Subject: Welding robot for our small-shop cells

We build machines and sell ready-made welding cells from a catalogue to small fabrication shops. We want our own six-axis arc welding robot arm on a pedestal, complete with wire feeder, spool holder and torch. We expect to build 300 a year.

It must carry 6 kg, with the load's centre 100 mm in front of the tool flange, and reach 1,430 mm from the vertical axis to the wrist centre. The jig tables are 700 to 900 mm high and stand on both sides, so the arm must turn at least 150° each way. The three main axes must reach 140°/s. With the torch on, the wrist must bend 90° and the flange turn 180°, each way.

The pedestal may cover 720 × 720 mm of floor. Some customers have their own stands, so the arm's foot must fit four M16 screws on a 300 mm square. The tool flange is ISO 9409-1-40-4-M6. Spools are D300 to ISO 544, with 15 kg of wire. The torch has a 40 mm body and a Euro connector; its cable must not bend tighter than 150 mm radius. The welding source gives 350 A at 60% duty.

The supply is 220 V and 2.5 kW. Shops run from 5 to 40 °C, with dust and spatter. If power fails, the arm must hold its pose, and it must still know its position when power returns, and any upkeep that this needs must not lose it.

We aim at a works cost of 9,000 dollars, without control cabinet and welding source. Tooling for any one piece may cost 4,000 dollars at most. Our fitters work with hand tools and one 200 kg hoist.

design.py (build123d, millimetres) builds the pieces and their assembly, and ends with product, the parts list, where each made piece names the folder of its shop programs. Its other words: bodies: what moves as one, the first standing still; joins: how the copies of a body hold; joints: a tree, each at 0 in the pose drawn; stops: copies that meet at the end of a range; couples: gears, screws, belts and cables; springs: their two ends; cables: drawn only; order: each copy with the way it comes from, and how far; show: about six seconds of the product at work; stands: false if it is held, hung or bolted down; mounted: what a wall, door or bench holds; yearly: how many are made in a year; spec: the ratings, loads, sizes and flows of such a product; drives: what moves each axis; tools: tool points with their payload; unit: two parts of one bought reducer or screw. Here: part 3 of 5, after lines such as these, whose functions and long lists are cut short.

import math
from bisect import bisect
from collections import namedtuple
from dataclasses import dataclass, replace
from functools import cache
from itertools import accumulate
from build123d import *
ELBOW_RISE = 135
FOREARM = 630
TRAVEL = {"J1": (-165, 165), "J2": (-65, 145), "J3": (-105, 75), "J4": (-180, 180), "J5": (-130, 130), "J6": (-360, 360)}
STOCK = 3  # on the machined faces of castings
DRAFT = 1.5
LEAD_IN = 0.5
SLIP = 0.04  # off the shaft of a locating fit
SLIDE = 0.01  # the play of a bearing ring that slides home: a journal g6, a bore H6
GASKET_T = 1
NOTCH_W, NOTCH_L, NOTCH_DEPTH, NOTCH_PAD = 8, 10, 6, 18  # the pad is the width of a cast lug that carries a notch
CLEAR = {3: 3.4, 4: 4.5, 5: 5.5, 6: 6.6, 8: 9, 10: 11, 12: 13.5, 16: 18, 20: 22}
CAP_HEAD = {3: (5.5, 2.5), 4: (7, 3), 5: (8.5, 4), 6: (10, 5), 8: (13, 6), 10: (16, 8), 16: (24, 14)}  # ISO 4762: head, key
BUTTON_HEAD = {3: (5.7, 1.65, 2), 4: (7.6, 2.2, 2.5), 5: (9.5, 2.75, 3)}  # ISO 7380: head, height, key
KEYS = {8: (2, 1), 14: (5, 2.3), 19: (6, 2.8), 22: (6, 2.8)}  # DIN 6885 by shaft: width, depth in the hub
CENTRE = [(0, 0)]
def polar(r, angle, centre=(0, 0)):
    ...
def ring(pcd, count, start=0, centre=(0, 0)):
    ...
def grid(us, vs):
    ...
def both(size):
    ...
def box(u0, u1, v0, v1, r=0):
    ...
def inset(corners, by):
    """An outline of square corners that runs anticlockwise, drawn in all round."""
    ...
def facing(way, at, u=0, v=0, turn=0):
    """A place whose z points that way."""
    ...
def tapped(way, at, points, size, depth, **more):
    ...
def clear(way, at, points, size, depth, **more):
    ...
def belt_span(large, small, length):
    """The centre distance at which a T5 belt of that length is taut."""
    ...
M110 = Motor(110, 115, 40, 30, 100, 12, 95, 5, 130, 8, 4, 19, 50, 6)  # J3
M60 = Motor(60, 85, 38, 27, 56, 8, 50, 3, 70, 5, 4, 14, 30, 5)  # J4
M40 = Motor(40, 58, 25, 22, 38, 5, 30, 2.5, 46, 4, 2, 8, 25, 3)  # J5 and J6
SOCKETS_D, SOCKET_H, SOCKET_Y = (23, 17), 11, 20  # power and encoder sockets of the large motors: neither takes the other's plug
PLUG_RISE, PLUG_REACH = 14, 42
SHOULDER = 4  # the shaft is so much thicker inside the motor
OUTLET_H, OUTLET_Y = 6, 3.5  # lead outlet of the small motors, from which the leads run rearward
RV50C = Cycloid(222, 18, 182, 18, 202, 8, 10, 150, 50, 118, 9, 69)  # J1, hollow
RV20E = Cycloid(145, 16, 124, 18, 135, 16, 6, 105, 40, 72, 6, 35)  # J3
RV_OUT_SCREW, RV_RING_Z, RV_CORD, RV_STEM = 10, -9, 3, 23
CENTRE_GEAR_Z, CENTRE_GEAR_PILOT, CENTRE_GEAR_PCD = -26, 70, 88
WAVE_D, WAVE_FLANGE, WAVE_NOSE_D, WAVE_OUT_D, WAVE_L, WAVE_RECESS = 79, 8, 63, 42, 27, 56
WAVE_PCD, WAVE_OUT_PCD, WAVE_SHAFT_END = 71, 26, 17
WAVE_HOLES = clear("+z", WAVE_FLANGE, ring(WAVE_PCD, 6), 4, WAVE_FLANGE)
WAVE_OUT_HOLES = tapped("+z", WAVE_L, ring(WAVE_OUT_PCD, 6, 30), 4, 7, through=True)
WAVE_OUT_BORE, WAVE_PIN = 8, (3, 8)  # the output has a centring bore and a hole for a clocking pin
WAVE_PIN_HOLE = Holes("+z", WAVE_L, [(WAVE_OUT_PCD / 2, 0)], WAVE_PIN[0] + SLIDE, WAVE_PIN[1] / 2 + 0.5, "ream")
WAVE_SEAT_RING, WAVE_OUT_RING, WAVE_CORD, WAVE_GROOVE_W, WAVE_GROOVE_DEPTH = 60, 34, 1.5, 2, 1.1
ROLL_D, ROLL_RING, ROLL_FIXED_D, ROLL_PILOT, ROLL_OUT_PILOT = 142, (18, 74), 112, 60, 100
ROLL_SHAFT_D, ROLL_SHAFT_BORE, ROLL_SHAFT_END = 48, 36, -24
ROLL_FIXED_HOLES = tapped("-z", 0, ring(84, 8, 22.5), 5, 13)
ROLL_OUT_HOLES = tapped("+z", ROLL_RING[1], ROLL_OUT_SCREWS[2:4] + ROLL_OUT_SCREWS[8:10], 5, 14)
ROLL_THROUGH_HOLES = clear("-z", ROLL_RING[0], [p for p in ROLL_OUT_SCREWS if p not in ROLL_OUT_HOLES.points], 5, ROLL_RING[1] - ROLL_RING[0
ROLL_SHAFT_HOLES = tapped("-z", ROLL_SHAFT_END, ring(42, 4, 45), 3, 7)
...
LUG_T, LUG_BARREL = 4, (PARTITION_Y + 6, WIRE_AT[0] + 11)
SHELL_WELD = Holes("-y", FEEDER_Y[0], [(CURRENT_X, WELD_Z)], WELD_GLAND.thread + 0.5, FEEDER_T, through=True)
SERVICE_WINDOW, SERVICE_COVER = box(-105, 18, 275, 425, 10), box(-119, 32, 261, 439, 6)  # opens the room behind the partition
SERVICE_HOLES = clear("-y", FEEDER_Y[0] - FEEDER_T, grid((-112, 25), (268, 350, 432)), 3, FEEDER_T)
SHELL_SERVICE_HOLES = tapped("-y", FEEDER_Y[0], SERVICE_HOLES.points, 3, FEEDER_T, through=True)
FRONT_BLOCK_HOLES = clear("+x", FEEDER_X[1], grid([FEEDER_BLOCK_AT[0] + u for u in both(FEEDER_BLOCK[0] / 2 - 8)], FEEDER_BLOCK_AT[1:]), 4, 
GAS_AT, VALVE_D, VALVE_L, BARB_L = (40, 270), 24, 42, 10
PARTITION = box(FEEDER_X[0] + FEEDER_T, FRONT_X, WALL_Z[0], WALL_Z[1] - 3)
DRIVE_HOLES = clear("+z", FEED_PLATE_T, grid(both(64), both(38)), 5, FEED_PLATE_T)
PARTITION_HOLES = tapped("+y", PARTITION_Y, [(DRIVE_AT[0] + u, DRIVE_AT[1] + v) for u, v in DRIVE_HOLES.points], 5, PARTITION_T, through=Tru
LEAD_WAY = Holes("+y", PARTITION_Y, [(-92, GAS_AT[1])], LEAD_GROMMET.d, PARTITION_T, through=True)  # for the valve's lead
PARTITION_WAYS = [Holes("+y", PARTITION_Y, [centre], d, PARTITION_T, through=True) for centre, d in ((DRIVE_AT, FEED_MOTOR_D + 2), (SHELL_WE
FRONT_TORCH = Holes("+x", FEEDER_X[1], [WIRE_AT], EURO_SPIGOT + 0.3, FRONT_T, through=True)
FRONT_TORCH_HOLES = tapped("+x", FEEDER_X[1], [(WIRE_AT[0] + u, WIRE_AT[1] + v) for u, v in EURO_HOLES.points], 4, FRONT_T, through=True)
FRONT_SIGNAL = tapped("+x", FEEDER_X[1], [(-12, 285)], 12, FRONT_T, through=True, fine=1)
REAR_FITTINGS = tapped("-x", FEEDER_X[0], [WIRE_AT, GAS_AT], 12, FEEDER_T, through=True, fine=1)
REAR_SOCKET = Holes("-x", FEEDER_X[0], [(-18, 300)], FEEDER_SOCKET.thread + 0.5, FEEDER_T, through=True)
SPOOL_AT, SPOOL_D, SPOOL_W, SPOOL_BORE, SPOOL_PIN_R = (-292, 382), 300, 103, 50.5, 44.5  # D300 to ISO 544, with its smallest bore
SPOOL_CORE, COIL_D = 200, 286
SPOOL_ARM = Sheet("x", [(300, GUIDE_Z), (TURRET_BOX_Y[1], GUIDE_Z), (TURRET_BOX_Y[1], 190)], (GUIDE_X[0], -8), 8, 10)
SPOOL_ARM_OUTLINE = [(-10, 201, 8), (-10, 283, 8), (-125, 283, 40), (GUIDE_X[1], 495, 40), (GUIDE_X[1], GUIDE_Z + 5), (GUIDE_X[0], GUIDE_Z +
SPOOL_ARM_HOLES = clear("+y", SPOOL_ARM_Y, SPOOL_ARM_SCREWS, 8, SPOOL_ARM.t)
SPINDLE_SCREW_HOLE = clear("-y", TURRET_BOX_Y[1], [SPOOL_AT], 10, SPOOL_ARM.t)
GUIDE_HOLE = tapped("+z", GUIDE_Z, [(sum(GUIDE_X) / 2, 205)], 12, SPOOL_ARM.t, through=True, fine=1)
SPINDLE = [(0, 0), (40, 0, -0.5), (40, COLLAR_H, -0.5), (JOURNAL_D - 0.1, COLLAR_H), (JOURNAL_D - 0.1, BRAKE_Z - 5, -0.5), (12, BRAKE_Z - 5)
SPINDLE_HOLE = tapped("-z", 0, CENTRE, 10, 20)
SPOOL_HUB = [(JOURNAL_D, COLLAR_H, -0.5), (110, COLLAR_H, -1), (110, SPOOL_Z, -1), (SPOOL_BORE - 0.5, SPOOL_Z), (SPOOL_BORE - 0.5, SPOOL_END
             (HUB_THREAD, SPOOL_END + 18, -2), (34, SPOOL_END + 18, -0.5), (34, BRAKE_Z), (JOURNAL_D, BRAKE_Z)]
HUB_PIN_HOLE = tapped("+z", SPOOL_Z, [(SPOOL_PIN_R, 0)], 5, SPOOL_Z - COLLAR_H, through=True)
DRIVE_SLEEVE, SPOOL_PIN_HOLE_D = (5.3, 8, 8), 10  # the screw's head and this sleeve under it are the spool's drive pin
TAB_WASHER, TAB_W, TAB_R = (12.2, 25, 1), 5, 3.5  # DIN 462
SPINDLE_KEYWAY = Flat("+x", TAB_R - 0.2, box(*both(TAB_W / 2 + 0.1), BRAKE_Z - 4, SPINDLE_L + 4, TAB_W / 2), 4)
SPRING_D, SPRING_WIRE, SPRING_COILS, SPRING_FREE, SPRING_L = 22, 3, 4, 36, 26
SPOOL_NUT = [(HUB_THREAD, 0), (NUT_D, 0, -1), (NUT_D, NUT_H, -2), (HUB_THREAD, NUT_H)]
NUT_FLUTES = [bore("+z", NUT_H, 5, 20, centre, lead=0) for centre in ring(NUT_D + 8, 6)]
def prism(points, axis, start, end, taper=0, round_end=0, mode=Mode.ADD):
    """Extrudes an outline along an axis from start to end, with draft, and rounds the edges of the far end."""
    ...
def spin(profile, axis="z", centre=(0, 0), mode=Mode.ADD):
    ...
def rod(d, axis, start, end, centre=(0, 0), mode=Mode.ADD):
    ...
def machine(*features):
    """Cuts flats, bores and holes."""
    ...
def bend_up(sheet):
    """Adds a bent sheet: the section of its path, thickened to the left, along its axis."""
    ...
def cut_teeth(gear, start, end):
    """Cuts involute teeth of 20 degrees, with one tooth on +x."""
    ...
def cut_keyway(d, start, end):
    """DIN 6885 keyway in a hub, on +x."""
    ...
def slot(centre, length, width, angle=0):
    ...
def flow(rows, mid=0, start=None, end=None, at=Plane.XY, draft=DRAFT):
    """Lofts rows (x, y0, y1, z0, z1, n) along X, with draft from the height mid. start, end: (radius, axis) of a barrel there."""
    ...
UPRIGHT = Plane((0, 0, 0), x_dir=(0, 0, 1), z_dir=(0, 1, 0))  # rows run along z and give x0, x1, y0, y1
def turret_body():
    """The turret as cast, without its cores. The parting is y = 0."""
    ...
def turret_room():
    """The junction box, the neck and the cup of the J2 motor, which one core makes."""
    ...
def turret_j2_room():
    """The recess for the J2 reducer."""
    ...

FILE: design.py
@cache
def turret_j1_room():
    """The gear chamber under the deck, and the ring that lightens the skirt."""
    chamber = RV50C.pilot_d - 2 * STOCK
    with BuildPart() as room:
        spin([(232, DECK_Z), (DRUM_D - 18, DECK_Z), (DRUM_D - 20, DECK_TOP - 15, 8), (232, DECK_TOP - 14, 8)])
        rod(J1_PINION.tip + 36, "z", DECK_Z, DECK_TOP, J1_MOTOR_AT, mode=Mode.SUBTRACT)
        spin([(0, TURRET_UNDERSIDE.at - 1), (chamber, TURRET_UNDERSIDE.at - 1), (chamber, DECK_TOP - 12, 6), (104, DECK_TOP - 12, 5), (98, J1_BEARING_Z - STOCK, 3), (0, J1_BEARING_Z - STOCK)])
    return room.part


def make_turret():
    with BuildPart() as turret:
        add(turret_body())
        for room in (turret_room(), turret_j1_room(), turret_j2_room()):
            add(room, mode=Mode.SUBTRACT)
        machine(TURRET_UNDERSIDE, TURRET_J1_BORE, TURRET_BEARING_BORE, TURRET_RELIEF, TURRET_J1_SEAL_BORE, TURRET_TUBE_BORE, TURRET_J1_HOLES)
        machine(TURRET_MOTOR_PAD, TURRET_MOTOR_RING_SEAT, TURRET_J1_PILOT, TURRET_PINION_BORE, TURRET_J1_MOTOR_HOLES, TURRET_LID_SEAT, TURRET_LID_HOLES, TURRET_EYE_HOLE)
        machine(TURRET_PAD_SEAT, TURRET_PAD_HOLES, TURRET_CLAMP_HOLE, TURRET_HANGER_HOLE, *TURRET_NOTCHES)
        machine(TURRET_J2_SEAT, TURRET_J2_BORE, TURRET_J2_HOLES, TURRET_GLAND_HOLE, *TURRET_GROMMET_HOLES, TURRET_GAS_HOLE, TURRET_J1_GREASE, TURRET_GREASE_WAY, TURRET_WELD_HOLE, TURRET_EARTH)
        machine(TURRET_J2_PAD, TURRET_J2_PILOT, TURRET_J2_SEAL_BORE, TURRET_J2_PASSAGE, TURRET_J2_MOTOR_HOLES, TURRET_J2_GREASE, TURRET_ARM_SEAT, TURRET_ARM_HOLES)
        machine(TURRET_HATCH_SEAT, TURRET_HATCH, TURRET_HATCH_HOLES)
    return turret.part


def make_turret_lid():
    with BuildPart() as lid:
        prism(TURRET_LID, "z", LID_Z, LID_Z + COVER_T)
        machine(LID_HOLES)
    return lid.part


def make_hatch_cover():
    with BuildPart() as cover:
        prism(HATCH, "x", HATCH_COVER_X, HATCH_COVER_X + COVER_T)
        machine(HATCH_HOLES)
    return cover.part


# ---------------------------------------------------------------- Upper arm
def pocket_cells():
    """The outline and floor of each cell between the ribs. The cross ribs slant up from the spine to the walls."""
    half = RIB_T / 2
    for k, (low, high) in enumerate(zip(POCKET, POCKET[1:])):
        below, above = RIB_SLANT * (k > 0), RIB_SLANT * (high is not POCKET[-1])
        for wall, side in ((1, -1), (3, 1)):
            corners = [(low[2] + side * half, low[0] + half - below), (low[wall], low[0] + half + below), (high[wall], high[0] - half + above), (high[2] + side * half, high[0] - half - above)]
            yield [(*p, 8) for p in corners], max(low[4], high[4])


@cache
def upper_arm_body():
    """The upper arm as cast, without its core. The parting is its inner face."""
    with BuildPart() as body:
        add(flow(ARM_ROWS, ARM_Y, (SHOULDER_HUB_R, "z"), (ELBOW_HUB_R, "z"), UPRIGHT))
        spin([(0, ARM_Y - 20), (HUB_CAP_D + 8, ARM_Y - 20), (HUB_CAP_D + 2, HUB_CAP_Y - STOCK, 2), (0, HUB_CAP_Y - STOCK)], "y")
        spin([(0, ARM_J2_SEAT.at), (154, ARM_J2_SEAT.at, 2), (158, HUB_CAP_Y - 6), (0, HUB_CAP_Y - 6)], "y", mode=Mode.SUBTRACT)
    return body.part


@cache
def upper_arm_room():
    """The cells between the ribs, and the recesses for both reducers."""
    with BuildPart() as room:
        for corners, floor in pocket_cells():
            prism(corners, "y", ARM_Y + 1, floor, 2, 4)
        prism(ROOT_CELL, "y", ARM_Y + 1, POCKET[0][4], 2, 3)
        for _, socket, _ in ARM_STOP_HOLES:
            spin([(0, ARM_Y + 2), (BUFFER_D, ARM_Y + 2), (BUFFER_D + 5, ARM_Y - 70), (0, ARM_Y - 70)], "y", socket.points[0], Mode.SUBTRACT)
        add(room.solids().sort_by(SortBy.VOLUME)[0], mode=Mode.SUBTRACT)  # the corner that the J2 stop's boss cuts off stays solid
        for recess, pilot in ((ARM_J2_RECESS, ARM_J2_PILOT), (ARM_J3_RECESS, ARM_J3_PILOT)):
            spin([(0, ARM_Y + 1), (recess.d - 5, ARM_Y + 1), (recess.d - 7, recess.floor + STOCK, 2), (pilot.d - 6, recess.floor + STOCK), (pilot.d - 8, pilot.floor + STOCK, 2),
                  (0, pilot.floor + STOCK)], "y", pilot.points[0])
    return room.part


def make_upper_arm():
    with BuildPart() as arm:
        add(upper_arm_body())
        add(upper_arm_room(), mode=Mode.SUBTRACT)
        machine(ARM_J2_RECESS, ARM_J2_PILOT, ARM_J3_RECESS, ARM_J3_PILOT, *ARM_GROOVES, *ARM_STOP_HOLES[0], *ARM_STOP_HOLES[1], *ARM_NOTCHES)
        machine(ARM_CAP_SEAT, ARM_J2_SEAT, ARM_J2_HOLES, ARM_J2_PLUG, ARM_CAP_HOLES, ARM_J3_HOLES, ARM_J3_PLUG, ARM_CLAMP_HOLES, ARM_EARTH)
    return arm.part


def make_hub_cap():
    with BuildPart() as cap:
        rod(HUB_CAP_D, "z", 0, COVER_T)
        machine(HUB_CAP_HOLES)
    return cap.part


# ---------------------------------------------------------------- Elbow
@cache
def elbow_body():
    """The elbow housing as cast, without its cores. The parting is x = 0."""
    up, down = (J3_BUFFER_ANGLE + limit for limit in TRAVEL["J3"])
    with BuildPart() as body:
        spin([(0, BARREL_Y[0]), (ELBOW_BARREL_D, BARREL_Y[0], 2), (ELBOW_BARREL_D, J3_MOTOR_Y + 6), (0, J3_MOTOR_Y + 6)], "y")
        prism([(-90, J3_MOTOR_Y + 2), (0, J3_MOTOR_Y + 5), (90, J3_MOTOR_Y + 2), (90, J3_MOTOR_Y + 8), (-90, J3_MOTOR_Y + 8)], "z", *both(90), mode=Mode.SUBTRACT)  # draft on the motor pad
        prism(CASE, "x", 0, CASE_FRONT, DRAFT, 5)
        prism(CASE, "x", 0, CASE_REAR - STOCK, DRAFT)
        prism(ELBOW_LUG, "x", CASE_FRONT - 1, J4_SEAT_X - 1, DRAFT)
        for end in (CASE_REAR - STOCK, CASE_FRONT - 8):
            prism(box(-44, 44, PAD_Z - 22, PAD_Z + 4, 6), "x", 0, end, DRAFT)
        for boss in ELBOW_COVER_BOSSES:
            for end in (CASE_REAR - STOCK, 10):
                prism(boss, "x", 0, end, DRAFT)
        spin([(0, CASE_FRONT - 6), (ROLL_FIXED_D - 2, CASE_FRONT - 6), (ROLL_FIXED_D - 4, ELBOW_J4_SEAT.at), (0, ELBOW_J4_SEAT.at)], "x", J4_AT)
        with BuildPart():
            prism(box(*WEB_Y, 10, 100, 4), "x", 0, ELBOW_BARREL_D / 2, DRAFT)
            prism(WEB, "y", *WEB_Y, mode=Mode.INTERSECT)
        prism(box(*WEB_Y, 60, 100, 4), "x", 0, CASE_REAR - STOCK, DRAFT)
        front, rear = polar(J3_BUFFER_R, down + OVERRUN), polar(J3_BUFFER_R, up - OVERRUN)
        for (x, z), thick in ((front, 28), (rear, 34)):  # lugs that meet the J3 buffer
            face = z + J3_BUFFER_D / 2 - abs(x) * math.tan(math.radians(DRAFT))
            prism(box(BARREL_Y[0] + 1, -10, face, face + thick, 5), "x", 0, x + math.copysign(8, x), DRAFT)
    return body.part


@cache
def elbow_room():
    """The belt case, with three posts for the J4 motor plate."""
    with BuildPart() as room:
        prism(CASE_ROOM, "x", CASE_REAR - STOCK - 1, ELBOW_SCREW_SEAT.at, 0.5)
        for y, z in J4_POSTS:
            dy, dz = math.copysign(18, y), math.copysign(18, z - ELBOW_RISE)
            prism(box(*sorted((y - dy / 2.8, y + dy)), *sorted((z - dz / 2.8, z + dz)), 6), "x", J4_PLATE_X - STOCK, CASE_FRONT, mode=Mode.SUBTRACT)
    return room.part


@cache
def elbow_j3_room():
    """The recess for the J3 reducer."""
    seat, chamber = ELBOW_J3_SEAT.d - 2 * STOCK, RV20E.pilot_d - 2 * STOCK
    with BuildPart() as room:
        spin([(0, BARREL_Y[0] - 1), (seat, BARREL_Y[0] - 1), (seat, J3_SEAT_Y - STOCK), (chamber, J3_SEAT_Y - STOCK), (chamber, ELBOW_J3_BORE.floor + 1), (0, ELBOW_J3_BORE.floor + 1)], "y")
    return room.part


def make_elbow_housing():
    with BuildPart() as elbow:
        add(elbow_body())
        add([elbow_room(), elbow_j3_room()], mode=Mode.SUBTRACT)
        machine(ELBOW_J3_SEAT, ELBOW_J3_BORE, ELBOW_J3_HOLES)
        machine(ELBOW_MOTOR_PAD, ELBOW_J3_PILOT, ELBOW_SEAL_BORE, ELBOW_PASSAGE, ELBOW_MOTOR_HOLES, ELBOW_GREASE)
        machine(ELBOW_J4_SEAT, ELBOW_J4_BORE, ELBOW_J4_HOLES)
        machine(ELBOW_REAR, ELBOW_SCREW_SEAT, ELBOW_PLATE_SEAT, ELBOW_POST_HOLES, ELBOW_COVER_HOLES)
        machine(ELBOW_PAD, ELBOW_PAD_HOLES, *ELBOW_NOTCHES)
    return elbow.part


@cache
def elbow_cover_body():
    """The cover of the J4 motor as cast, without its core. The parting is its rim."""
    rim = CASE_REAR + STOCK
    with BuildPart() as body:
        prism(inset(CASE, 1), "x", rim, ELBOW_COVER_END, DRAFT, 8)
        for ear in ELBOW_EARS:
            prism(ear, "x", rim, ELBOW_COVER_EARS.at, DRAFT)
    return body.part


@cache
def elbow_cover_room():
    with BuildPart() as room:
        prism(inset(CASE_ROOM, -1), "x", CASE_REAR + STOCK + 1, ELBOW_COVER_END + 5, DRAFT, 3)
    return room.part


def make_elbow_cover():
    with BuildPart() as cover:
        add(elbow_cover_body())
        add(elbow_cover_room(), mode=Mode.SUBTRACT)
        machine(ELBOW_COVER_RIM, ELBOW_COVER_EARS, ELBOW_GLAND_HOLE, ELBOW_GROMMET_HOLE)
    return cover.part


def make_j4_motor_plate():
    """Its slots slacken the belt and set its tension; the belt is led on to the large pulley, and plucked, through its window."""
    with BuildPart() as plate:
        prism(J4_PLATE, "x", J4_MOTOR_X, J4_PLATE_X)
        rod(M60.pilot_d + 0.3, "x", J4_MOTOR_X, J4_PLATE_X, J4_MOTOR_AT, Mode.SUBTRACT)
        prism(J4_WINDOW, "x", J4_MOTOR_X, J4_PLATE_X, mode=Mode.SUBTRACT)
        for post in J4_POSTS:
            middle = polar((J4_SLACK - J4_TAKE_UP) / 2, J4_MOTOR_ANGLE, post)
            extrude(Plane.YZ.offset(J4_MOTOR_X) * slot(middle, CLEAR[6] + J4_SLACK + J4_TAKE_UP, CLEAR[6], J4_MOTOR_ANGLE), J4_PLATE_T, mode=Mode.SUBTRACT)
        machine(J4_PLATE_MOTOR_HOLES, J4_PLATE_BLOCK_HOLES, J4_PLATE_BRACKET_HOLES)
    return plate.part


def make_clamp_bracket():
    with BuildPart() as bracket:
        bend_up(CLAMP_BRACKET)
        machine(CLAMP_BRACKET_HOLES, CLAMP_BRACKET_THREAD)
    return bracket.part


def make_j4_pulley():
    with BuildPart() as pulley:
        spin(J4_PULLEY_BLANK)
        cut_teeth(J4_PULLEY, *J4_PULLEY_TEETH)
        machine(J4_PULLEY_HOLES)
    return pulley.part


def make_cable_sleeve():
    """Keeps the wrist's cables off the fast shaft of the J4 reducer."""
    with BuildPart() as sleeve:
        spin(SLEEVE)
    return sleeve.part


# ---------------------------------------------------------------- Forearm
@cache
def forearm_body():
    """The forearm as cast, without its core. The parting is z = 0."""
    with BuildPart() as body:
        add(flow(FOREARM_ROWS, end=(FORK_R, "y"), draft=2.5))
        spin([(0, FOREARM_X - 6), (FOREARM_FLANGE_D, FOREARM_X - 6), (FOREARM_FLANGE_D, FOREARM_X + FOREARM_FLANGE_T + 2, 2), (SCREW_SEAT_D, FOREARM_X + FOREARM_FLANGE_T + 4, 3),
              (106, FOREARM_X + FOREARM_FLANGE_T + 12), (0, FOREARM_X + FOREARM_FLANGE_T + 12)], "x")
        prism([(FOREARM_X - 8, -80), (FOREARM_X - 2, -80), (FOREARM_X - 5, 0), (FOREARM_X - 2, 80), (FOREARM_X - 8, 80)], "y", *both(80), mode=Mode.SUBTRACT)  # draft on the flange
        for end in both(NOTCH_PAD / 2):
            prism(FOREARM_LUG, "z", 0, end, DRAFT)
        for end in both(FORK_R + 10):
            prism(box(FORK_ROOT, FOREARM + FORK_R + 30, *both(FORK_Y), 10), "z", 0, end, -DRAFT, mode=Mode.SUBTRACT)
    return body.part


@cache
def forearm_room():
    with BuildPart() as room:
        add(flow(FOREARM_ROOM))
        rod(50, "x", FOREARM_X - 7, FOREARM_X + 30)
        prism(FOREARM_WINDOW, "y", *both(SIDE_Y + 8))
    return room.part

def make_forearm():
    with BuildPart() as forearm:
        add(forearm_body())
        add(forearm_room(), mode=Mode.SUBTRACT)
        machine(*FOREARM_SIDES, *FOREARM_COVER_HOLES)
        machine(FOREARM_J5_SEAT, FOREARM_J5_BORE, FOREARM_J5_HOLES, FOREARM_PLATE_SEAT, FOREARM_PLATE_HOLES)
        machine(FOREARM_BEARING_BORE, FOREARM_PASSAGE, FOREARM_CLAMP_HOLE)
        machine(FOREARM_FACE, FOREARM_PILOT, FOREARM_SLEEVE_SEAT, FOREARM_FLANGE_HOLES, FOREARM_FLANGE_THREADS, *FOREARM_NOTCHES)
        spin(box(SCREW_SEAT_D, FOREARM_FLANGE_D + 2, FOREARM_FLANGE_HOLES.at, FOREARM_FLANGE_HOLES.at + SCREW_SEAT_W), "x", mode=Mode.SUBTRACT)
    return forearm.part


def side_outline(z, inset, rear=0):
    """The outline of a side cover at height z, drawn in by inset, and by rear more at its tail."""
    x0, x1 = SIDE_COVER_X[0] + inset + rear, SIDE_COVER_X[1] - inset
    return Pos(0, 0, z) * slot(((x0 + x1) / 2, 0), x1 - x0, 2 * (SIDE_COVER_R - inset))


@cache
def side_cover_body():
    """A side cover as cast, without its core, its rim at z = 0. The tail runs out into the forearm's neck."""
    with BuildPart() as body:
        loft([side_outline(-SIDE_COVER_RIM.height, -0.2), side_outline(13, 0.3, 6), side_outline(SIDE_COVER_H, 9, 36)], ruled=True)
        fillet(body.faces().sort_by(Axis.Z)[-1].edges(), 8)
    return body.part


@cache
def side_cover_room():
    wall, crown = SIDE_COVER_WALL, SIDE_COVER_H
    with BuildPart() as room:
        loft([side_outline(-SIDE_COVER_RIM.height - 1, wall + 1), side_outline(9.5, wall + 1.5, 6), side_outline(crown - wall, wall + 9, 40)], ruled=True)
        fillet(room.faces().sort_by(Axis.Z)[-1].edges(), 4)
        for centre in SIDE_SCREWS:
            spin([(0, -4), (11, -4), (13, crown), (0, crown)], "z", centre, Mode.SUBTRACT)
    return room.part


def make_side_cover():
    with BuildPart() as cover:
        add(side_cover_body())
        add(side_cover_room(), mode=Mode.SUBTRACT)
        machine(SIDE_COVER_RIM, SIDE_COVER_HOLES)
    return cover.part


def make_side_gasket():
    with BuildPart() as gasket:
        extrude(side_outline(0, 0), GASKET_T)
        extrude(side_outline(0, SIDE_COVER_WALL + 2), GASKET_T, mode=Mode.SUBTRACT)
        for centre in SIDE_SCREWS:
            rod(11, "z", 0, GASKET_T, centre)
        machine(GASKET_HOLES)
    return gasket.part


def make_j5_motor_plate():
    """Its slots set the tension of the belt."""
    top = LEDGE_Y + J5_PLATE_T
    with BuildPart() as plate:
        prism(J5_PLATE, "y", LEDGE_Y, top)
        prism(J5_PLATE_TONGUE, "y", LEDGE_Y, top)
        rod(M40.pilot_d + 0.3, "y", LEDGE_Y, top, J5_MOTOR_AT, Mode.SUBTRACT)
        for centre in J5_PLATE_SCREWS:
            extrude(Plane.XZ.offset(-top) * slot(centre, CLEAR[4] + 5, CLEAR[4]), J5_PLATE_T, mode=Mode.SUBTRACT)
        machine(J5_PLATE_MOTOR_HOLES, J5_PLATE_BLOCK_HOLES, J5_PLATE_CLAMP_HOLE)
    return plate.part


# ---------------------------------------------------------------- Wrist
def make_bearing_cap():
    with BuildPart() as cap:
        spin(BEARING_CAP)
        machine(BEARING_CAP_HOLES)
    return cap.part


def make_j5_shaft():
    with BuildPart() as shaft:
        spin(J5_SHAFT)
        machine(*J5_SHAFT_HOLES)
        for z in J5_KEYS:  # DIN 6885 seats
            extrude(Plane.YZ.offset(B698[0] / 2 - KEY_SEAT) * slot((0, z), KEY_L, KEYS[B698[0]][0], 90), KEY_SEAT, mode=Mode.SUBTRACT)
    return shaft.part


def make_j5_pulley():
    with BuildPart() as pulley:
        spin(J5_PULLEY_BLANK)
        cut_teeth(J5_PULLEY, *J5_PULLEY_TEETH)
        cut_keyway(B698[0], J5_HUB_Z, J5_PULLEY_TEETH[1])
    return pulley.part


def make_wrist_pivot():
    """Carries the far side of the wrist, and is the drum of the J6 leads."""
    floor, start, end = PIVOT_GROOVE
    with BuildPart() as pivot:
        spin(PIVOT)
        spin(box(floor, B6811[0] + 1, start, end), mode=Mode.SUBTRACT)
        machine(PIVOT_HOLES, PIVOT_GATE, PIVOT_CLIP_HOLE)
    return pivot.part


@cache
def wrist_body():
    """The wrist housing as cast, without its core. The parting is z = 0."""
    with BuildPart() as body:
        spin([(0, -WRIST_Y - 6), (2 * WRIST_R, -WRIST_Y - 2), (2 * WRIST_R, WRIST_Y + 2), (0, WRIST_Y + 6)], "y")
        spin([(0, 0), (WRIST_NOSE_D - 4, 0), (WRIST_NOSE_D - 4, 52, 20), (WRIST_NOSE_D, 60, 10), (WRIST_NOSE_D, WRIST_FACE + 2), (0, WRIST_FACE + 5)], "x")
        for corners, floor in WRIST_LUGS:
            prism(corners, "z", floor - NOTCH_DEPTH, floor + NOTCH_DEPTH, DRAFT)
    return body.part


@cache
def wrist_room():
    with BuildPart() as room:
        prism(WRIST_ROOM, "x", WRIST_FRONT.at, WRIST_ROOM_END, round_end=5)
        prism(WRIST_CHANNEL, "x", WRIST_FRONT.at, -5)
        rod(28, "y", -WRIST_Y - 7, -20)
    return room.part


def make_wrist_housing():
    with BuildPart() as wrist:
        add(wrist_body())
        add(wrist_room(), mode=Mode.SUBTRACT)
        machine(*WRIST_SIDES, WRIST_J5_RECESS, WRIST_J5_SEAT, WRIST_J5_HOLES, WRIST_ACCESS, WRIST_DOWEL_HOLE, WRIST_PIVOT_HOLES)
        machine(WRIST_FRONT, WRIST_J6_PILOT, WRIST_J6_HOLES, *WRIST_NOTCHES)
    return wrist.part


def make_j6_adapter():
    with BuildPart() as adapter:
        spin(ADAPTER)
        machine(ADAPTER_HOLES, ADAPTER_MOTOR_HOLES)
    return adapter.part


def make_tool_flange():
    with BuildPart() as flange:
        spin(FLANGE)
        machine(FLANGE_SCREW_HOLES, FLANGE_TOOL_HOLES, FLANGE_PIN_HOLE, FLANGE_CLOCK_HOLE)
    return flange.part


# ---------------------------------------------------------------- Torch mount
def make_torch_bracket():
    with BuildPart() as bracket:
        prism(TORCH_BRACKET, "y", *both(BRACKET_Y))
        machine(BRACKET_HOLES, BRACKET_PIN_HOLE, BRACKET_PILOT, BRACKET_GAUGE_HOLE, BRACKET_CLAMP_HOLES, BRACKET_DOWEL_HOLES)
    return bracket.part


def make_centring_ring():
    with BuildPart() as centring:
        spin(CENTRING_RING)
    return centring.part


def make_torch_clamp():
    with BuildPart() as clamp:
        prism(TORCH_CLAMP, "x", *CLAMP_X)
        prism(box(*both(CLAMP_SLIT / 2), TORCH_Z, TORCH_Z + 50), "x", *CLAMP_X, mode=Mode.SUBTRACT)
        machine(CLAMP_BORE, CLAMP_FOOT_HOLES, CLAMP_DOWEL_HOLES, PINCH_HOLES, PINCH_THREADS, CLAMP_PIN_HOLE)
    return clamp.part


# ---------------------------------------------------------------- Wire feeder
def make_feeder_tray():
    with BuildPart() as tray:
        bend_up(TRAY)
        machine(TRAY_HOLES, TRAY_STUD_HOLES)
    return tray.part


def make_feeder_shell():
    with BuildPart() as shell:
        bend_up(SHELL)
        prism(SERVICE_WINDOW, "y", FEEDER_Y[0], WALL_Y[0], mode=Mode.SUBTRACT)
        machine(SHELL_HINGE_HOLES, SHELL_WELD, SHELL_SERVICE_HOLES)
    return shell.part


def make_service_cover():
    with BuildPart() as cover:
        prism(SERVICE_COVER, "y", SERVICE_HOLES.at, FEEDER_Y[0])
        machine(SERVICE_HOLES)
    return cover.part


def make_feeder_front():
    with BuildPart() as wall:
        prism(FEEDER_END, "x", FRONT_X, FEEDER_X[1])
        machine(FRONT_TORCH, FRONT_TORCH_HOLES, FRONT_SIGNAL, FRONT_BLOCK_HOLES)
    return wall.part


def make_feeder_back():
    with BuildPart() as wall:
        prism(FEEDER_END, "x", FEEDER_X[0], FEEDER_X[0] + FEEDER_T)
        machine(REAR_FITTINGS, REAR_SOCKET)
    return wall.part


def make_feeder_partition():
    with BuildPart() as wall:
        prism(PARTITION, "y", PARTITION_Y - PARTITION_T, PARTITION_Y)
        machine(*PARTITION_WAYS, LEAD_WAY, PARTITION_HOLES)
    return wall.part


def make_feeder_lid():
    with BuildPart() as lid:
        bend_up(FEEDER_LID)
        machine(LID_HINGE_HOLES)
        prism(box(*(PULL_AT[0] + u for u in both(PULL[0] / 2)), *(PULL_AT[1] + v for v in both(PULL[1] / 2)), 4), "y", WALL_Y[1], FEEDER_Y[1], mode=Mode.SUBTRACT)
    return lid.part


def make_lid_cheek():
    with BuildPart() as cheek:
        prism(LID_CHEEK, "x", 0, FEEDER_T)
    return cheek.part


# ---------------------------------------------------------------- Spool holder
def make_spool_arm():
    with BuildPart() as arm:
        bend_up(SPOOL_ARM)
        prism(SPOOL_ARM_OUTLINE, "y", TURRET_BOX_Y[1], SPOOL_ARM.path[0][0], mode=Mode.INTERSECT)
        machine(SPOOL_ARM_HOLES, SPINDLE_SCREW_HOLE, GUIDE_HOLE)
    return arm.part


def make_spool_spindle():
    with BuildPart() as spindle:
        spin(SPINDLE)
        machine(SPINDLE_HOLE, SPINDLE_KEYWAY)
    return spindle.part


def make_spool_hub():
    with BuildPart() as hub:
        spin(SPOOL_HUB)
        machine(HUB_PIN_HOLE)
    return hub.part


def make_spool_nut():
    with BuildPart() as nut:
        spin(SPOOL_NUT)
        machine(*NUT_FLUTES)
    return nut.part


def make_brake_spring():
    return make_ring(SPRING_D - 2 * SPRING_WIRE, SPRING_D, SPRING_L)


# ---------------------------------------------------------------- Bought: standard parts
def hexagon(across, start, end, mode=Mode.ADD):
    prism(ring(across / math.cos(math.radians(30)), 6), "z", start, end, mode=mode)


@cache
def make_screw(standard, size, length):
    """ISO 4762 cap screw, ISO 7380 button head screw or ISO 4026 set screw."""
    tip = [(0, -length), (size, -length, -0.12 * size), (size, 0)]
    if standard == "ISO4762":
        (head, key), top = CAP_HEAD[size], size
        profile = [*tip, (head, 0), (head, top, -0.1 * size), (0, top)]
    elif standard == "ISO7380":
        head, top, key = BUTTON_HEAD[size]
        profile = [*tip, (head, 0), (head, 0.15 * top), (0.9 * head, 0.4 * top), (0.5 * head, top), (0, top)]
    else:
        top, key, profile = 0, size / 2, [*tip, (0, 0)]
    with BuildPart() as screw:
        spin(profile)
        hexagon(key, top, top - 0.4 * size, Mode.SUBTRACT)
    return screw.part


def make_ring(inside, outside, height, start=0):
    """A washer, spacer or bearing ring."""
    with BuildPart() as plain:
        spin(box(inside, outside, start, start + height))
    return plain.part


def make_snap_ring():
    with BuildPart() as snap_ring:
        spin(box(SNAP_GROOVE_D, SNAP_GROOVE_D + 2 * SNAP_RING_WALL, 0, SNAP_RING_T))
        prism(box(0, SNAP_GROOVE_D, *both(SNAP_RING_GAP / 2)), "z", 0, SNAP_RING_T, mode=Mode.SUBTRACT)
    return snap_ring.part


def make_pin(d, length):
    with BuildPart() as pin:
        spin([(0, 0), (d, 0, -0.1 * d), (d, length, -0.1 * d), (0, length)])
    return pin.part


def make_diamond_pin(d, length):
    """Its upper half is relieved, so that it locates only across x."""
    with BuildPart() as pin:
        add(make_pin(d, length))
        prism([(0.4 * d, 0), (0, 0.7 * d), (-0.4 * d, 0), (0, -0.7 * d)], "z", length / 2, length, mode=Mode.INTERSECT)
        add(make_pin(d, length / 2))
    return pin.part


def make_eye_bolt():
    """DIN 580."""
    (collar, height), size = EYE_COLLAR, TURRET_EYE_HOLE.d
    with BuildPart() as bolt:
        spin([(0, -EYE_SHANK), (size, -EYE_SHANK, -1), (size, 0), (collar, 0), (collar, height / 2), (collar - height, height), (0, height)])
        with Locations(facing("+y", 0, 0, EYE_D / 2 + 0.5)):
            Torus((EYE_D + EYE_BORE) / 4, (EYE_D - EYE_BORE) / 4)
    return bolt.part


def make_tab_washer():
    with BuildPart() as washer:
        add(make_ring(*TAB_WASHER))
        prism(box(TAB_R, TAB_WASHER[0] / 2 + 1, *both(TAB_W / 2)), "z", 0, TAB_WASHER[2])
    return washer.part


def make_nut(size, across, height, collar=0):
    with BuildPart() as nut:
        hexagon(across, 0, height)
        if collar:
            rod(across - 1, "z", height, height + collar)
        rod(size, "z", 0, height + collar, mode=Mode.SUBTRACT)
    return nut.part


def make_o_ring(inside, cord):
    with BuildPart() as o_ring:
        Torus((inside + cord) / 2, cord / 2)
    return o_ring.part


def make_lip_seal(shaft, outside, width):
    """DIN 3760 A, its lip toward z = 0."""
    with BuildPart() as seal:
        spin([(outside, 0), (outside, width, -0.5), (shaft + 2, width), (shaft - 0.4, 2), (shaft + 2, 1), (shaft + 5, 1), (shaft + 5, width - 2), (outside - 4, width - 2), (outside - 4, 0)])
    return seal.part


def make_key():
    width = KEYS[B698[0]][0]
    with BuildPart() as key:
        extrude(Plane.YZ.offset(B698[0] / 2 - KEY_SEAT) * slot((0, 0), KEY_L, width, 90), width)
    return key.part


def make_screw_plug(thread, length, collar):
    """DIN 908."""
    with BuildPart() as plug:
        spin([(0, -length), (thread, -length, -0.8), (thread, 0), (collar, 0), (collar, 3, -0.4), (0, 3)])
        hexagon(thread / 2, 3, -2, Mode.SUBTRACT)
    return plug.part


def make_fitting(f):
    """A socket, gland or hose fitting that screws into a wall."""
    with BuildPart() as fitting:
        spin([(f.bore, -f.reach), (f.thread, -f.reach, -0.5), (f.thread, 0), (f.hexagon - 2, 0), (f.hexagon - 2, 6), (f.body - 3, 6), (f.body - 3, 9), (f.body, 9),
              (f.body, f.length, -1.5), (f.bore, f.length)])
        hexagon(f.hexagon, 0, 6)
        if f.bore:
            rod(f.bore, "z", 0, 6, mode=Mode.SUBTRACT)
    return fitting.part


def make_grommet(g):
    """Slit to each way, so that it goes round leads that have their plugs on; the slits are left off"""
    with BuildPart() as grommet:
        spin([(0, -6), (g.d + g.grip, -6, -1.5), (g.d + g.grip, 0), (g.d + 6, 0), (g.d + 6, 3, 1.5), (0, 3)])
        for u, v, d in g.ways:
            rod(d + 0.2, "z", -6, 3, (u, v), Mode.SUBTRACT)
    return grommet.part


def make_cable_bush(inside, ribs):
    """Lines the mouth of a bore, which is at z = 0, and grips in it by its ribs."""
    start = -3 * ribs - 3
    barbs = [corner for z in range(start, -3, 3) for corner in ((inside - 0.4, z), (inside + 0.8, z + 2), (inside - 0.4, z + 2))]
    with BuildPart() as bush:
        spin([(inside - 3, start), *barbs, (inside, 0), (inside + 8, 0), (inside + 8, 1.5), (inside - 3, 1.5, 2)])
    return bush.part


def make_buffer(d):
    with BuildPart() as buffer:
        spin([(STOP_D, 0), (d, 0, 2), (d, BUFFER_H, 2), (STOP_D, BUFFER_H)])
    return buffer.part

# ---------------------------------------------------------------- Bought: servo motors
def motor_section(m):
    """The square of the housing, notched for the screws."""
    half, notch = m.side / 2, m.pcd / 2 / math.sqrt(2) - CAP_HEAD[m.screw][0] / 2 - 0.7
    corner = [(half, notch, 1), (notch, notch, m.screw / 2), (notch, half, 1)]
    return [(u * c - v * s, u * s + v * c, r) for c, s in ((1, 0), (0, 1), (-1, 0), (0, -1)) for u, v, r in corner]


def rotor_pack(m):
    """Diameter and ends of the magnets."""
    return round(0.55 * m.side), -0.85 * m.stator_l, -0.2 * m.stator_l


@cache
def make_stator(m):
    half, (pack_d, back, front) = m.side / 2, rotor_pack(m)
    with BuildPart() as stator:
        prism(box(*both(half), *both(half), -m.side / 20), "z", -m.flange_t, 0)
        prism(motor_section(m), "z", -m.stator_l, -m.flange_t)
        spin([(0, 0), (m.pilot_d - SLIP, 0), (m.pilot_d - SLIP, m.pilot_h, -LEAD_IN), (0, m.pilot_h)])
        with BuildSketch(Plane.XY.offset(back)), PolarLocations(half, 4), GridLocations(0, m.side / 8, 1, 4):
            Rectangle(m.side / 20, m.side / 20)
        extrude(amount=front - back, mode=Mode.SUBTRACT)
        rod(m.shaft_d + SHOULDER + 0.1, "z", -m.stator_l, m.pilot_h, mode=Mode.SUBTRACT)
        rod(pack_d + 1, "z", back - 0.5, front + 0.5, mode=Mode.SUBTRACT)
        if m.side < M110.side:
            outlet_z = sockets(m)[0].position.Z
            prism(box(half - m.side / 20, half + OUTLET_H, *both(8), 1), "z", outlet_z, outlet_z + 14)
        machine(motor_holes(m))
    return stator.part


@cache
def make_rotor(m):
    """Shaft with its key, magnets, brake disc and encoder disc."""
    (pack_d, back, front), (width, depth) = rotor_pack(m), KEYS[m.shaft_d]
    brake_z, encoder_z = -m.stator_l - 6, -m.stator_l - m.brake_l - 6
    with BuildPart() as rotor:
        spin([(0, encoder_z), (m.shaft_d + SHOULDER, encoder_z), (m.shaft_d + SHOULDER, m.pilot_h), (m.shaft_d, m.pilot_h), (m.shaft_d, m.shaft_l, -LEAD_IN), (0, m.shaft_l)])
        rod(pack_d, "z", back, front)
        rod(pack_d, "z", brake_z, brake_z + 3)
        rod(pack_d, "z", encoder_z, encoder_z + 1)
        start, end = m.pilot_h + 2, m.shaft_l - 2
        extrude(Plane.YZ.offset(m.shaft_d / 4) * slot((0, (start + end) / 2), end - start, width, 90), m.shaft_d / 4 + depth - 0.2)
        machine(shaft_hole(m))
    return rotor.part


@cache
def make_brake(m):
    back, power = -m.stator_l - m.brake_l, sockets(m)[0].position
    with BuildPart() as brake:
        prism(motor_section(m), "z", back, -m.stator_l)
        if m.side >= M110.side:
            rod(SOCKETS_D[0], "x", m.side / 2, power.X, (power.Y, power.Z))
        rod(m.shaft_d + SHOULDER + 0.1, "z", back, -m.stator_l, mode=Mode.SUBTRACT)
        rod(rotor_pack(m)[0] + 1, "z", -m.stator_l - 6.3, -m.stator_l - 2.7, mode=Mode.SUBTRACT)
    return brake.part


@cache
def make_encoder(m):
    front, signal = -m.stator_l - m.brake_l, sockets(m)[1].position
    with BuildPart() as encoder:
        spin([(0, front), (m.encoder_d, front), (m.encoder_d, front - m.encoder_l, m.side / 30), (0, front - m.encoder_l)])
        prism(motor_section(m), "z", front - m.encoder_l, front, mode=Mode.INTERSECT)
        if m.side >= M110.side:
            rod(SOCKETS_D[1], "x", 0, signal.X, (signal.Y, signal.Z))
        rod(rotor_pack(m)[0] + 1, "z", front - 8, front, mode=Mode.SUBTRACT)
    return encoder.part


@cache
def make_motor_plug(d):
    """Keyed right-angle plug for a socket of that size; its lead leaves along +x."""
    with BuildPart() as plug:
        spin([(d, 0), (d, -7), (d + 5, -7, -0.8), (d + 5, 3, -0.8), (d, 3), (d, PLUG_RISE + d / 2, 4), (0, PLUG_RISE + d / 2), (0, 0)])
        spin([(0, 0), (d - 5, 0), (d - 5, PLUG_REACH - 14), (d - 2, PLUG_REACH - 14), (d - 2, PLUG_REACH, -2), (0, PLUG_REACH)], "x", (0, PLUG_RISE))
    return plug.part


def pulley_screw_hole(m):
    return tapped("+x", m.shaft_d / 2 + KEYS[m.shaft_d][1] + 4.8, [(0, 9.5)], 4, 6, through=True)


def make_motor_pulley(gear, m, belt_z):
    """Flanged T5 pulley with a keyway and a set screw, in the frame of its motor."""
    low, high, hub, rim = belt_z - 1, belt_z + BELT_W + 1, 2 * pulley_screw_hole(m).at, gear.tip + 5
    with BuildPart() as pulley:
        spin([(m.shaft_d, 6, -0.3), (hub, 6), (hub, low - 1), (rim, low - 1), (rim, low), (gear.tip, low), (gear.tip, high), (rim, high), (rim, high + 1), (m.shaft_d, high + 1)])
        cut_teeth(gear, low, high)
        cut_keyway(m.shaft_d, 6, high + 1)
        machine(pulley_screw_hole(m))
    return pulley.part


def make_belt(large, small, length):
    """The back of a T5 belt, with its large pulley at the origin and the small one on +x; the teeth are left off"""
    span = belt_span(large, small, length)
    lean = 90 - math.degrees(math.asin((large.tip - small.tip) / 2 / span))
    with BuildPart() as belt:
        with BuildSketch():
            for grow, mode in ((BELT_T, Mode.ADD), (0, Mode.SUBTRACT)):
                with BuildLine():
                    first = CenterArc((0, 0), large.tip / 2 + grow, lean, 360 - 2 * lean)
                    second = CenterArc((span, 0), small.tip / 2 + grow, -lean, 2 * lean)
                    Line(first @ 1, second @ 0)
                    Line(second @ 1, first @ 0)
                make_face(mode=mode)
        extrude(amount=BELT_W)
    return belt.part


# ---------------------------------------------------------------- Bought: reducers
def make_rv_case(rv):
    pilot, groove, end = rv.pilot_d - SLIP, rv.pilot_d - 2 * RV_CORD + 1, rv.out_z - 5
    with BuildPart() as case:
        spin([(rv.out_d + 1, -rv.pilot_l), (pilot, -rv.pilot_l, -1), (pilot, RV_RING_Z - 2), (groove, RV_RING_Z - 2), (groove, RV_RING_Z + 2), (pilot, RV_RING_Z + 2), (pilot, 0),
              (rv.flange_d, 0, -0.5), (rv.flange_d, rv.flange_t, -0.5), (pilot, rv.flange_t), (pilot, end, -1), (rv.out_d + 0.1, end), (rv.out_d + 0.1, 22), (rv.out_d + 7, 22),
              (rv.out_d + 7, 0), (rv.out_d + 1, 0)])
        machine(case_holes(rv))
    return case.part


def make_rv_carrier(rv):
    d, bore_d = rv.out_d - SLIP, rv.input_d + 1
    with BuildPart() as carrier:
        spin([(bore_d, 2 - rv.pilot_l), (d, 2 - rv.pilot_l), (d, 0.1), (d + 6, 0.1), (d + 6, 21.9), (d, 21.9), (d, rv.out_z, -LEAD_IN), (bore_d, rv.out_z)])
        machine(output_holes(rv))
    return carrier.part


def make_centre_gear():
    """The input of the hollow reducer, with the flange for the J1 wheel."""
    back = CENTRE_GEAR_Z + CENTRE_GEAR_HOLES.depth
    with BuildPart() as gear:
        spin([(WHEEL_BORE, CENTRE_GEAR_Z - 4), (CENTRE_GEAR_PILOT - SLIP, CENTRE_GEAR_Z - 4, -0.5), (CENTRE_GEAR_PILOT - SLIP, CENTRE_GEAR_Z), (100, CENTRE_GEAR_Z), (100, back),
              (RV50C.input_d, back), (RV50C.input_d, 20), (WHEEL_BORE, 20)])
        machine(CENTRE_GEAR_HOLES)
    return gear.part


def make_input_gear(rv, m):
    """In the frame of its motor."""
    with BuildPart() as gear:
        spin([(m.shaft_d, m.pilot_h + 0.5, -0.5), (rv.input_d, m.pilot_h + 0.5, -1), (rv.input_d, m.shaft_l + 4, -1), (22, m.shaft_l + 4), (22, m.shaft_l + RV_STEM, -1),
              (CLEAR[m.end_screw], m.shaft_l + RV_STEM), (CLEAR[m.end_screw], m.shaft_l), (m.shaft_d, m.shaft_l)])
        cut_keyway(m.shaft_d, 0, m.shaft_l)
    return gear.part


def cut_ring_groove(ring_d, start, end):
    spin(box(ring_d + 2 * (WAVE_CORD - WAVE_GROOVE_W), ring_d + 2 * WAVE_CORD, start, end), mode=Mode.SUBTRACT)


@cache
def make_circular_spline():
    nose = WAVE_NOSE_D - SLIP
    with BuildPart() as spline:
        spin([(WAVE_RECESS, 0), (WAVE_D, 0, -0.3), (WAVE_D, WAVE_FLANGE, -0.3), (nose, WAVE_FLANGE), (nose, WAVE_L - 4, -0.5), (WAVE_OUT_D + 0.1, WAVE_L - 4), (WAVE_OUT_D + 0.1, 21),
              (52.2, 21), (52.2, 15), (WAVE_OUT_D + 0.4, 15), (WAVE_OUT_D + 0.4, 2.5), (WAVE_RECESS, 2.5)])
        cut_ring_groove(WAVE_SEAT_RING, 0, WAVE_GROOVE_DEPTH)
        machine(WAVE_HOLES)
    return spline.part


@cache
def make_flexspline():
    """The cup, with the inner ring of the crossed roller bearing as its output."""
    d, floor = WAVE_OUT_D - SLIP, WAVE_OUT_HOLES.floor
    with BuildPart() as cup:
        spin([(d - 2, 4), (d, 4), (d, 15.1), (52, 15.1), (52, 20.9), (d, 20.9), (d, WAVE_L, -0.5), (WAVE_OUT_BORE + SLIDE, WAVE_L, -0.3), (WAVE_OUT_BORE + SLIDE, floor), (d - 2, floor)])
        cut_ring_groove(WAVE_OUT_RING, WAVE_L - WAVE_GROOVE_DEPTH, WAVE_L)
        machine(WAVE_OUT_HOLES, WAVE_PIN_HOLE)
    return cup.part


@cache
def make_wave_generator():
    shaft, web = M40.shaft_d, WAVE_SHAFT_END + 2
    with BuildPart() as generator:
        spin([(shaft, 7, -0.3), (WAVE_OUT_D - 2.3, 7), (WAVE_OUT_D - 2.3, 14), (16, 14), (16, web), (CLEAR[3], web), (CLEAR[3], WAVE_SHAFT_END), (shaft, WAVE_SHAFT_END)])
        cut_keyway(shaft, 7, WAVE_SHAFT_END)
    return generator.part


def make_j4_spline():
    """The fixed half of the hollow strain wave unit."""
    with BuildPart() as spline:
        spin([(ROLL_SHAFT_D + 0.1, -5), (ROLL_PILOT - SLIP, -5, -0.5), (ROLL_PILOT - SLIP, 0), (ROLL_FIXED_D, 0, -0.5), (ROLL_FIXED_D, 28), (ROLL_FIXED_D + 6, 28), (ROLL_FIXED_D + 6, 40),
              (ROLL_FIXED_D, 40), (ROLL_FIXED_D, 62), (84.2, 62), (84.2, 22), (ROLL_SHAFT_D + 0.1, 22)])
        machine(ROLL_FIXED_HOLES)
    return spline.part


def make_j4_output():
    """Flexspline and outer ring of the crossed roller bearing."""
    (back, front), inside = ROLL_RING, ROLL_FIXED_D + 0.2
    with BuildPart() as output:
        spin([(inside, back), (ROLL_D, back, -1), (ROLL_D, front, -1), (ROLL_OUT_PILOT - SLIP, front), (ROLL_OUT_PILOT - SLIP, front + 3, -0.5), (31.6, front + 3), (31.6, front - 4),
              (ROLL_SHAFT_D + 0.1, front - 4), (ROLL_SHAFT_D + 0.1, 63), (82, 63), (82, 26), (84, 26), (84, 62.5), (inside, 62.5), (inside, 40.1),
              (inside + 6, 40.1), (inside + 6, 27.9), (inside, 27.9)])
        machine(ROLL_OUT_HOLES, ROLL_THROUGH_HOLES)
    return output.part


def make_j4_generator():
    """Wave generator on its hollow shaft."""
    with BuildPart() as shaft:
        spin([(ROLL_SHAFT_BORE, ROLL_SHAFT_END), (ROLL_SHAFT_D, ROLL_SHAFT_END, -0.3), (ROLL_SHAFT_D, 27), (81.8, 27), (81.8, 41), (ROLL_SHAFT_D, 41), (ROLL_SHAFT_D, ROLL_RING[1] - 5),
              (ROLL_SHAFT_BORE, ROLL_RING[1] - 5)])
        machine(ROLL_SHAFT_HOLES)
    return shaft.part


# ---------------------------------------------------------------- Bought: harness
def block_holes(size):
    return tapped("-z", 0, grid(both(size[0] / 2 - 8), (0,)), 4, 10)


def make_connector_block(size, holes=None):
    """A frame of keyed multipole plugs, where the harness parts."""
    length, width, height = size
    with BuildPart() as block:
        prism(box(*both(length / 2), *both(width / 2), 2), "z", 0, height)
        for x in both(length / 6):
            prism(box(x - 0.5, x + 0.5, *both(width / 2)), "z", height - 4, height, mode=Mode.SUBTRACT)
        machine(holes or block_holes(size))
    return block.part


def make_clamp(c):
    """Its two halves are drawn as one"""
    ends = [*both(c.screw), *(x + side * (d / 2 + 4) for x, d in c.ways for side in both(1))]
    with BuildPart() as clamp:
        if c.foot:
            rod(c.width, "z", 0, c.foot)
        prism(box(min(ends), max(ends), c.foot, c.height, c.screw / 2), "y", *both(c.width / 2))
        for x, d in c.ways:
            rod(d + 0.1, "y", *both(c.width / 2), (x, c.way_z), Mode.SUBTRACT)
        machine(clear("+z", c.height, CENTRE, c.screw, c.height))
    return clamp.part


def make_hanger_clamp():
    """A trunk clamp with a nut in its upper half, which a screw draws shut from behind the wall."""
    with BuildPart() as clamp:
        add(make_clamp(TRUNK_CLAMP))
        rod(CLEAR[HANGER_NUT.d], "z", HANGER_NUT.floor, HANGER_NUT.at)
        machine(HANGER_NUT)
    return clamp.part


def make_lead_clip():
    """One-sided fixing clip, its screw at the origin. Its two leads run along y."""
    near, far, t = CLIP_WAYS[0] - LEAD_D / 2, CLIP_WAYS[1] + LEAD_D / 2, CLIP_T
    with BuildPart() as clip:
        prism([(-CLIP_W / 2, 0), (near, 0, t), (near, LEAD_D, 2), (far, LEAD_D, 2), (far, t), (far + t, t), (far + t, LEAD_D + t, 2 + t), (near - t, LEAD_D + t, 2 + t),
               (near - t, t), (-CLIP_W / 2, t)], "y", *both(CLIP_W / 2))
        machine(clear("+z", t, CENTRE, PIVOT_CLIP_HOLE.d, t))
    return clip.part


# ---------------------------------------------------------------- Bought: welding equipment
def make_insulator():
    with BuildPart() as insulator:
        hexagon(INSULATOR_HEX, 0, INSULATOR_H)
        spin([(0, -INSULATOR_STUD), (6, -INSULATOR_STUD, -0.5), (6, 0), (0, 0)])
        machine(INSULATOR_HOLE)
    return insulator.part


def make_weld_stud():
    """ISO 13918 PT."""
    with BuildPart() as stud:
        spin([(0, -WELD_STUD_L), (6, -WELD_STUD_L, -0.5), (6, -0.8), (7.5, -0.8), (7.5, 0), (0, 0)])
    return stud.part


def make_torch_socket():
    """Behind the gas's cross hole its bore narrows to a guide for the wire."""
    back, gas_z, shoulder = (x - FEEDER_X[1] for x in (STEM_X, CURRENT_X, CURRENT_ENDS[1]))
    with BuildPart() as socket:
        prism(EURO_FLANGE, "z", 0, EURO_FLANGE_T)
        spin([(0, back), (STEM_D, back, -0.5), (STEM_D, shoulder), (EURO_SPIGOT, shoulder, -0.5), (EURO_SPIGOT, 0), (EURO_D - 3, 0), (EURO_D - 3, EURO_FLANGE_T + 3),
              (EURO_D, EURO_FLANGE_T + 3), (EURO_D, EURO_L, -1.5), (0, EURO_L)])
        spin([(0, back), (1.6, back), (1.6, gas_z - 3), (EURO_BORE, gas_z - 3), (EURO_BORE, EURO_L), (0, EURO_L)], mode=Mode.SUBTRACT)
        rod(GAS_WAY_D, "y", -STEM_D / 2, 0, (0, gas_z), Mode.SUBTRACT)
        machine(EURO_HOLES)
    return socket.part


def make_current_block():
    """In the elbow's frame. The two O-rings that seal it on the stem are left off"""
    bottom, centre = CURRENT_BLOCK[0][1], (CURRENT_X, WIRE_AT[0])
    with BuildPart() as block:
        prism(CURRENT_BLOCK, "x", *CURRENT_ENDS)
        spin([(0, bottom), (5, bottom), (5, bottom - 5), (6, bottom - 5), (5, bottom - BARB_L), (0, bottom - BARB_L)], "z", centre)
        rod(STEM_D + SLIP, "x", *CURRENT_ENDS, WIRE_AT, Mode.SUBTRACT)
        rod(GAS_RING_D, "x", *(CURRENT_X + x for x in both(GAS_RING_W / 2)), WIRE_AT, Mode.SUBTRACT)
        rod(GAS_WAY_D, "z", bottom - BARB_L, WIRE_AT[1], centre, Mode.SUBTRACT)
        machine(CURRENT_HOLE)
    return block.part


def make_weld_lug():
    """Right-angle tube lug, in the elbow's frame."""
    (start, palm), (_, screw_z) = LUG_BARREL, CURRENT_HOLE.points[0]
    with BuildPart() as lug:
        rod(16.5, "y", start, palm + LUG_T, (CURRENT_X, WELD_Z))
        prism(box(CURRENT_X - 11, CURRENT_X + 11, screw_z - 11, WELD_Z, 6), "y", palm, palm + LUG_T)
        machine(clear("+y", palm + LUG_T, CURRENT_HOLE.points, 8, LUG_T))
    return lug.part


def make_weld_socket():
    """Cable socket 50-70 to EN 60974-12, its mouth at z = 0."""
    with BuildPart() as socket:
        spin([(13, 0), (WELD_SOCKET_D, 0, -2), (WELD_SOCKET_D, WELD_SOCKET_L - 25), (WELD_D + 4, WELD_SOCKET_L), (0, WELD_SOCKET_L), (0, 26), (13, 26)])
    return socket.part


def valve_inlet():
    return tapped("-z", 0, CENTRE, HOSE_FITTING.thread, HOSE_FITTING.reach - FEEDER_T + 2, fine=HOSE_FITTING.pitch)


def make_gas_valve():
    """In-line solenoid valve that screws on to the gas fitting, and ends in a hose barb."""
    with BuildPart() as valve:
        hexagon(19, 0, 8)
        spin([(0, 8), (VALVE_D, 8, -1), (VALVE_D, VALVE_L, -1.5), (0, VALVE_L)])
        spin([(0, VALVE_L), (5, VALVE_L), (5, VALVE_L + 5), (6, VALVE_L + 5), (5, VALVE_L + BARB_L), (0, VALVE_L + BARB_L)])
        machine(valve_inlet())
    return valve.part


def make_feed_drive():
    """Gear motor, four rolls, two pressure arms with their knobs, and the inlet guide; the wire runs along x."""
    wire = WIRE_AT[0] - PARTITION_Y
    with BuildPart() as plate:
        prism(box(*both(72), *both(46), 8), "z", 0, FEED_PLATE_T)
        spin([(0, 0), (FEED_MOTOR_D, 0), (FEED_MOTOR_D, -38, 4), (50, -38), (50, -46, 2), (0, -46)])
        for x, y in grid(both(24), both(17)):
            spin([(0, FEED_PLATE_T), (36, FEED_PLATE_T), (36, wire - 5), (33, wire - 5), (33, wire + 5, -1), (14, wire + 5), (14, wire + 11, -1.5), (0, wire + 11)], "z", (x, y))
        for side in both(1):
            prism(box(*sorted((5 * side, 54 * side)), -43, -33, 3), "z", FEED_PLATE_T, wire + 7)
            spin([(0, 6), (7, 6), (7, -46), (20, -46, -1), (20, -74, -3), (0, -74)], "y", (50 * side, wire))
            prism(box(*sorted((45 * side, 72 * side)), *both(7), 2), "z", FEED_PLATE_T, wire + 7)
        rod(8, "x", FEEDER_X[0] + HOSE_FITTING.reach - DRIVE_AT[0] + 1, -60, (0, wire))
        machine(DRIVE_HOLES)
    return plate.part


@cache
def make_hinge_leaf(side):
    """Half of a friction hinge about x: side -1 has the pin and the stop, side 1 the middle knuckle."""
    top = LEAF_HOLES.at
    with BuildPart() as leaf:
        prism(box(*both(20), *sorted((3.6 * side, LEAF_REACH[side > 0]))), "z", -HINGE_R, top)
        for start, end in ((-20, -7), (7, 20)) if side < 0 else (both(6.8),):
            rod(2 * HINGE_R, "x", start, end)
            prism(box(*sorted((0.5 * side, 4 * side)), -HINGE_R + 0.1, top), "x", start, end)
        rod(3, "x", *both(20), mode=Mode.ADD if side < 0 else Mode.SUBTRACT)
        if side < 0:
            near, far = (polar(s, LID_OPEN, polar(-top, LID_OPEN - 90)) for s in (6, 9))
            prism([near, far, (-7, top), (-3.8, top)], "x", *both(3))
        machine(LEAF_HOLES if side < 0 else LEAF_THREADS)
    return leaf.part


def make_lid_pull():
    """Flush pull that snaps into the lid."""
    width, height = (size / 2 - 0.1 for size in PULL)
    with BuildPart() as pull:
        prism(box(*both(width + 4), *both(height + 4), 6), "z", 0, 2)
        prism(box(*both(width), *both(height), 4), "z", -12, 0)
        for side in both(1):
            prism([(side * width, -FEEDER_T - 0.1), (side * (width + 0.5), -FEEDER_T - 0.1), (side * width, -FEEDER_T - 3)], "y", *both(6))
        prism(box(*both(width - 1.2), *both(height - 1.2), 3), "z", -10.8, 2, mode=Mode.SUBTRACT)
    return pull.part


def make_wire_spool():
    """D300 to ISO 544."""
    with BuildPart() as spool:
        spin([(SPOOL_BORE, 0), (SPOOL_D, 0, 2), (SPOOL_D, 6), (SPOOL_CORE, 6), (SPOOL_CORE, SPOOL_W - 6), (SPOOL_D, SPOOL_W - 6), (SPOOL_D, SPOOL_W, 2), (SPOOL_BORE, SPOOL_W)])
        with BuildSketch(Plane.XY.offset(3)):
            Circle(SPOOL_CORE / 2 - 4)
            Circle(SPOOL_BORE / 2 + 12, mode=Mode.SUBTRACT)
            with PolarLocations(0, 3, 30):
                Rectangle(SPOOL_CORE, 4, mode=Mode.SUBTRACT)
        extrude(amount=SPOOL_W, mode=Mode.SUBTRACT)
        spin(box(SPOOL_CORE + 8, SPOOL_D - 12, SPOOL_W - 2, SPOOL_W), mode=Mode.SUBTRACT)
        rod(SPOOL_PIN_HOLE_D, "z", 0, SPOOL_W, HUB_PIN_HOLE.points[0], Mode.SUBTRACT)
    return spool.part
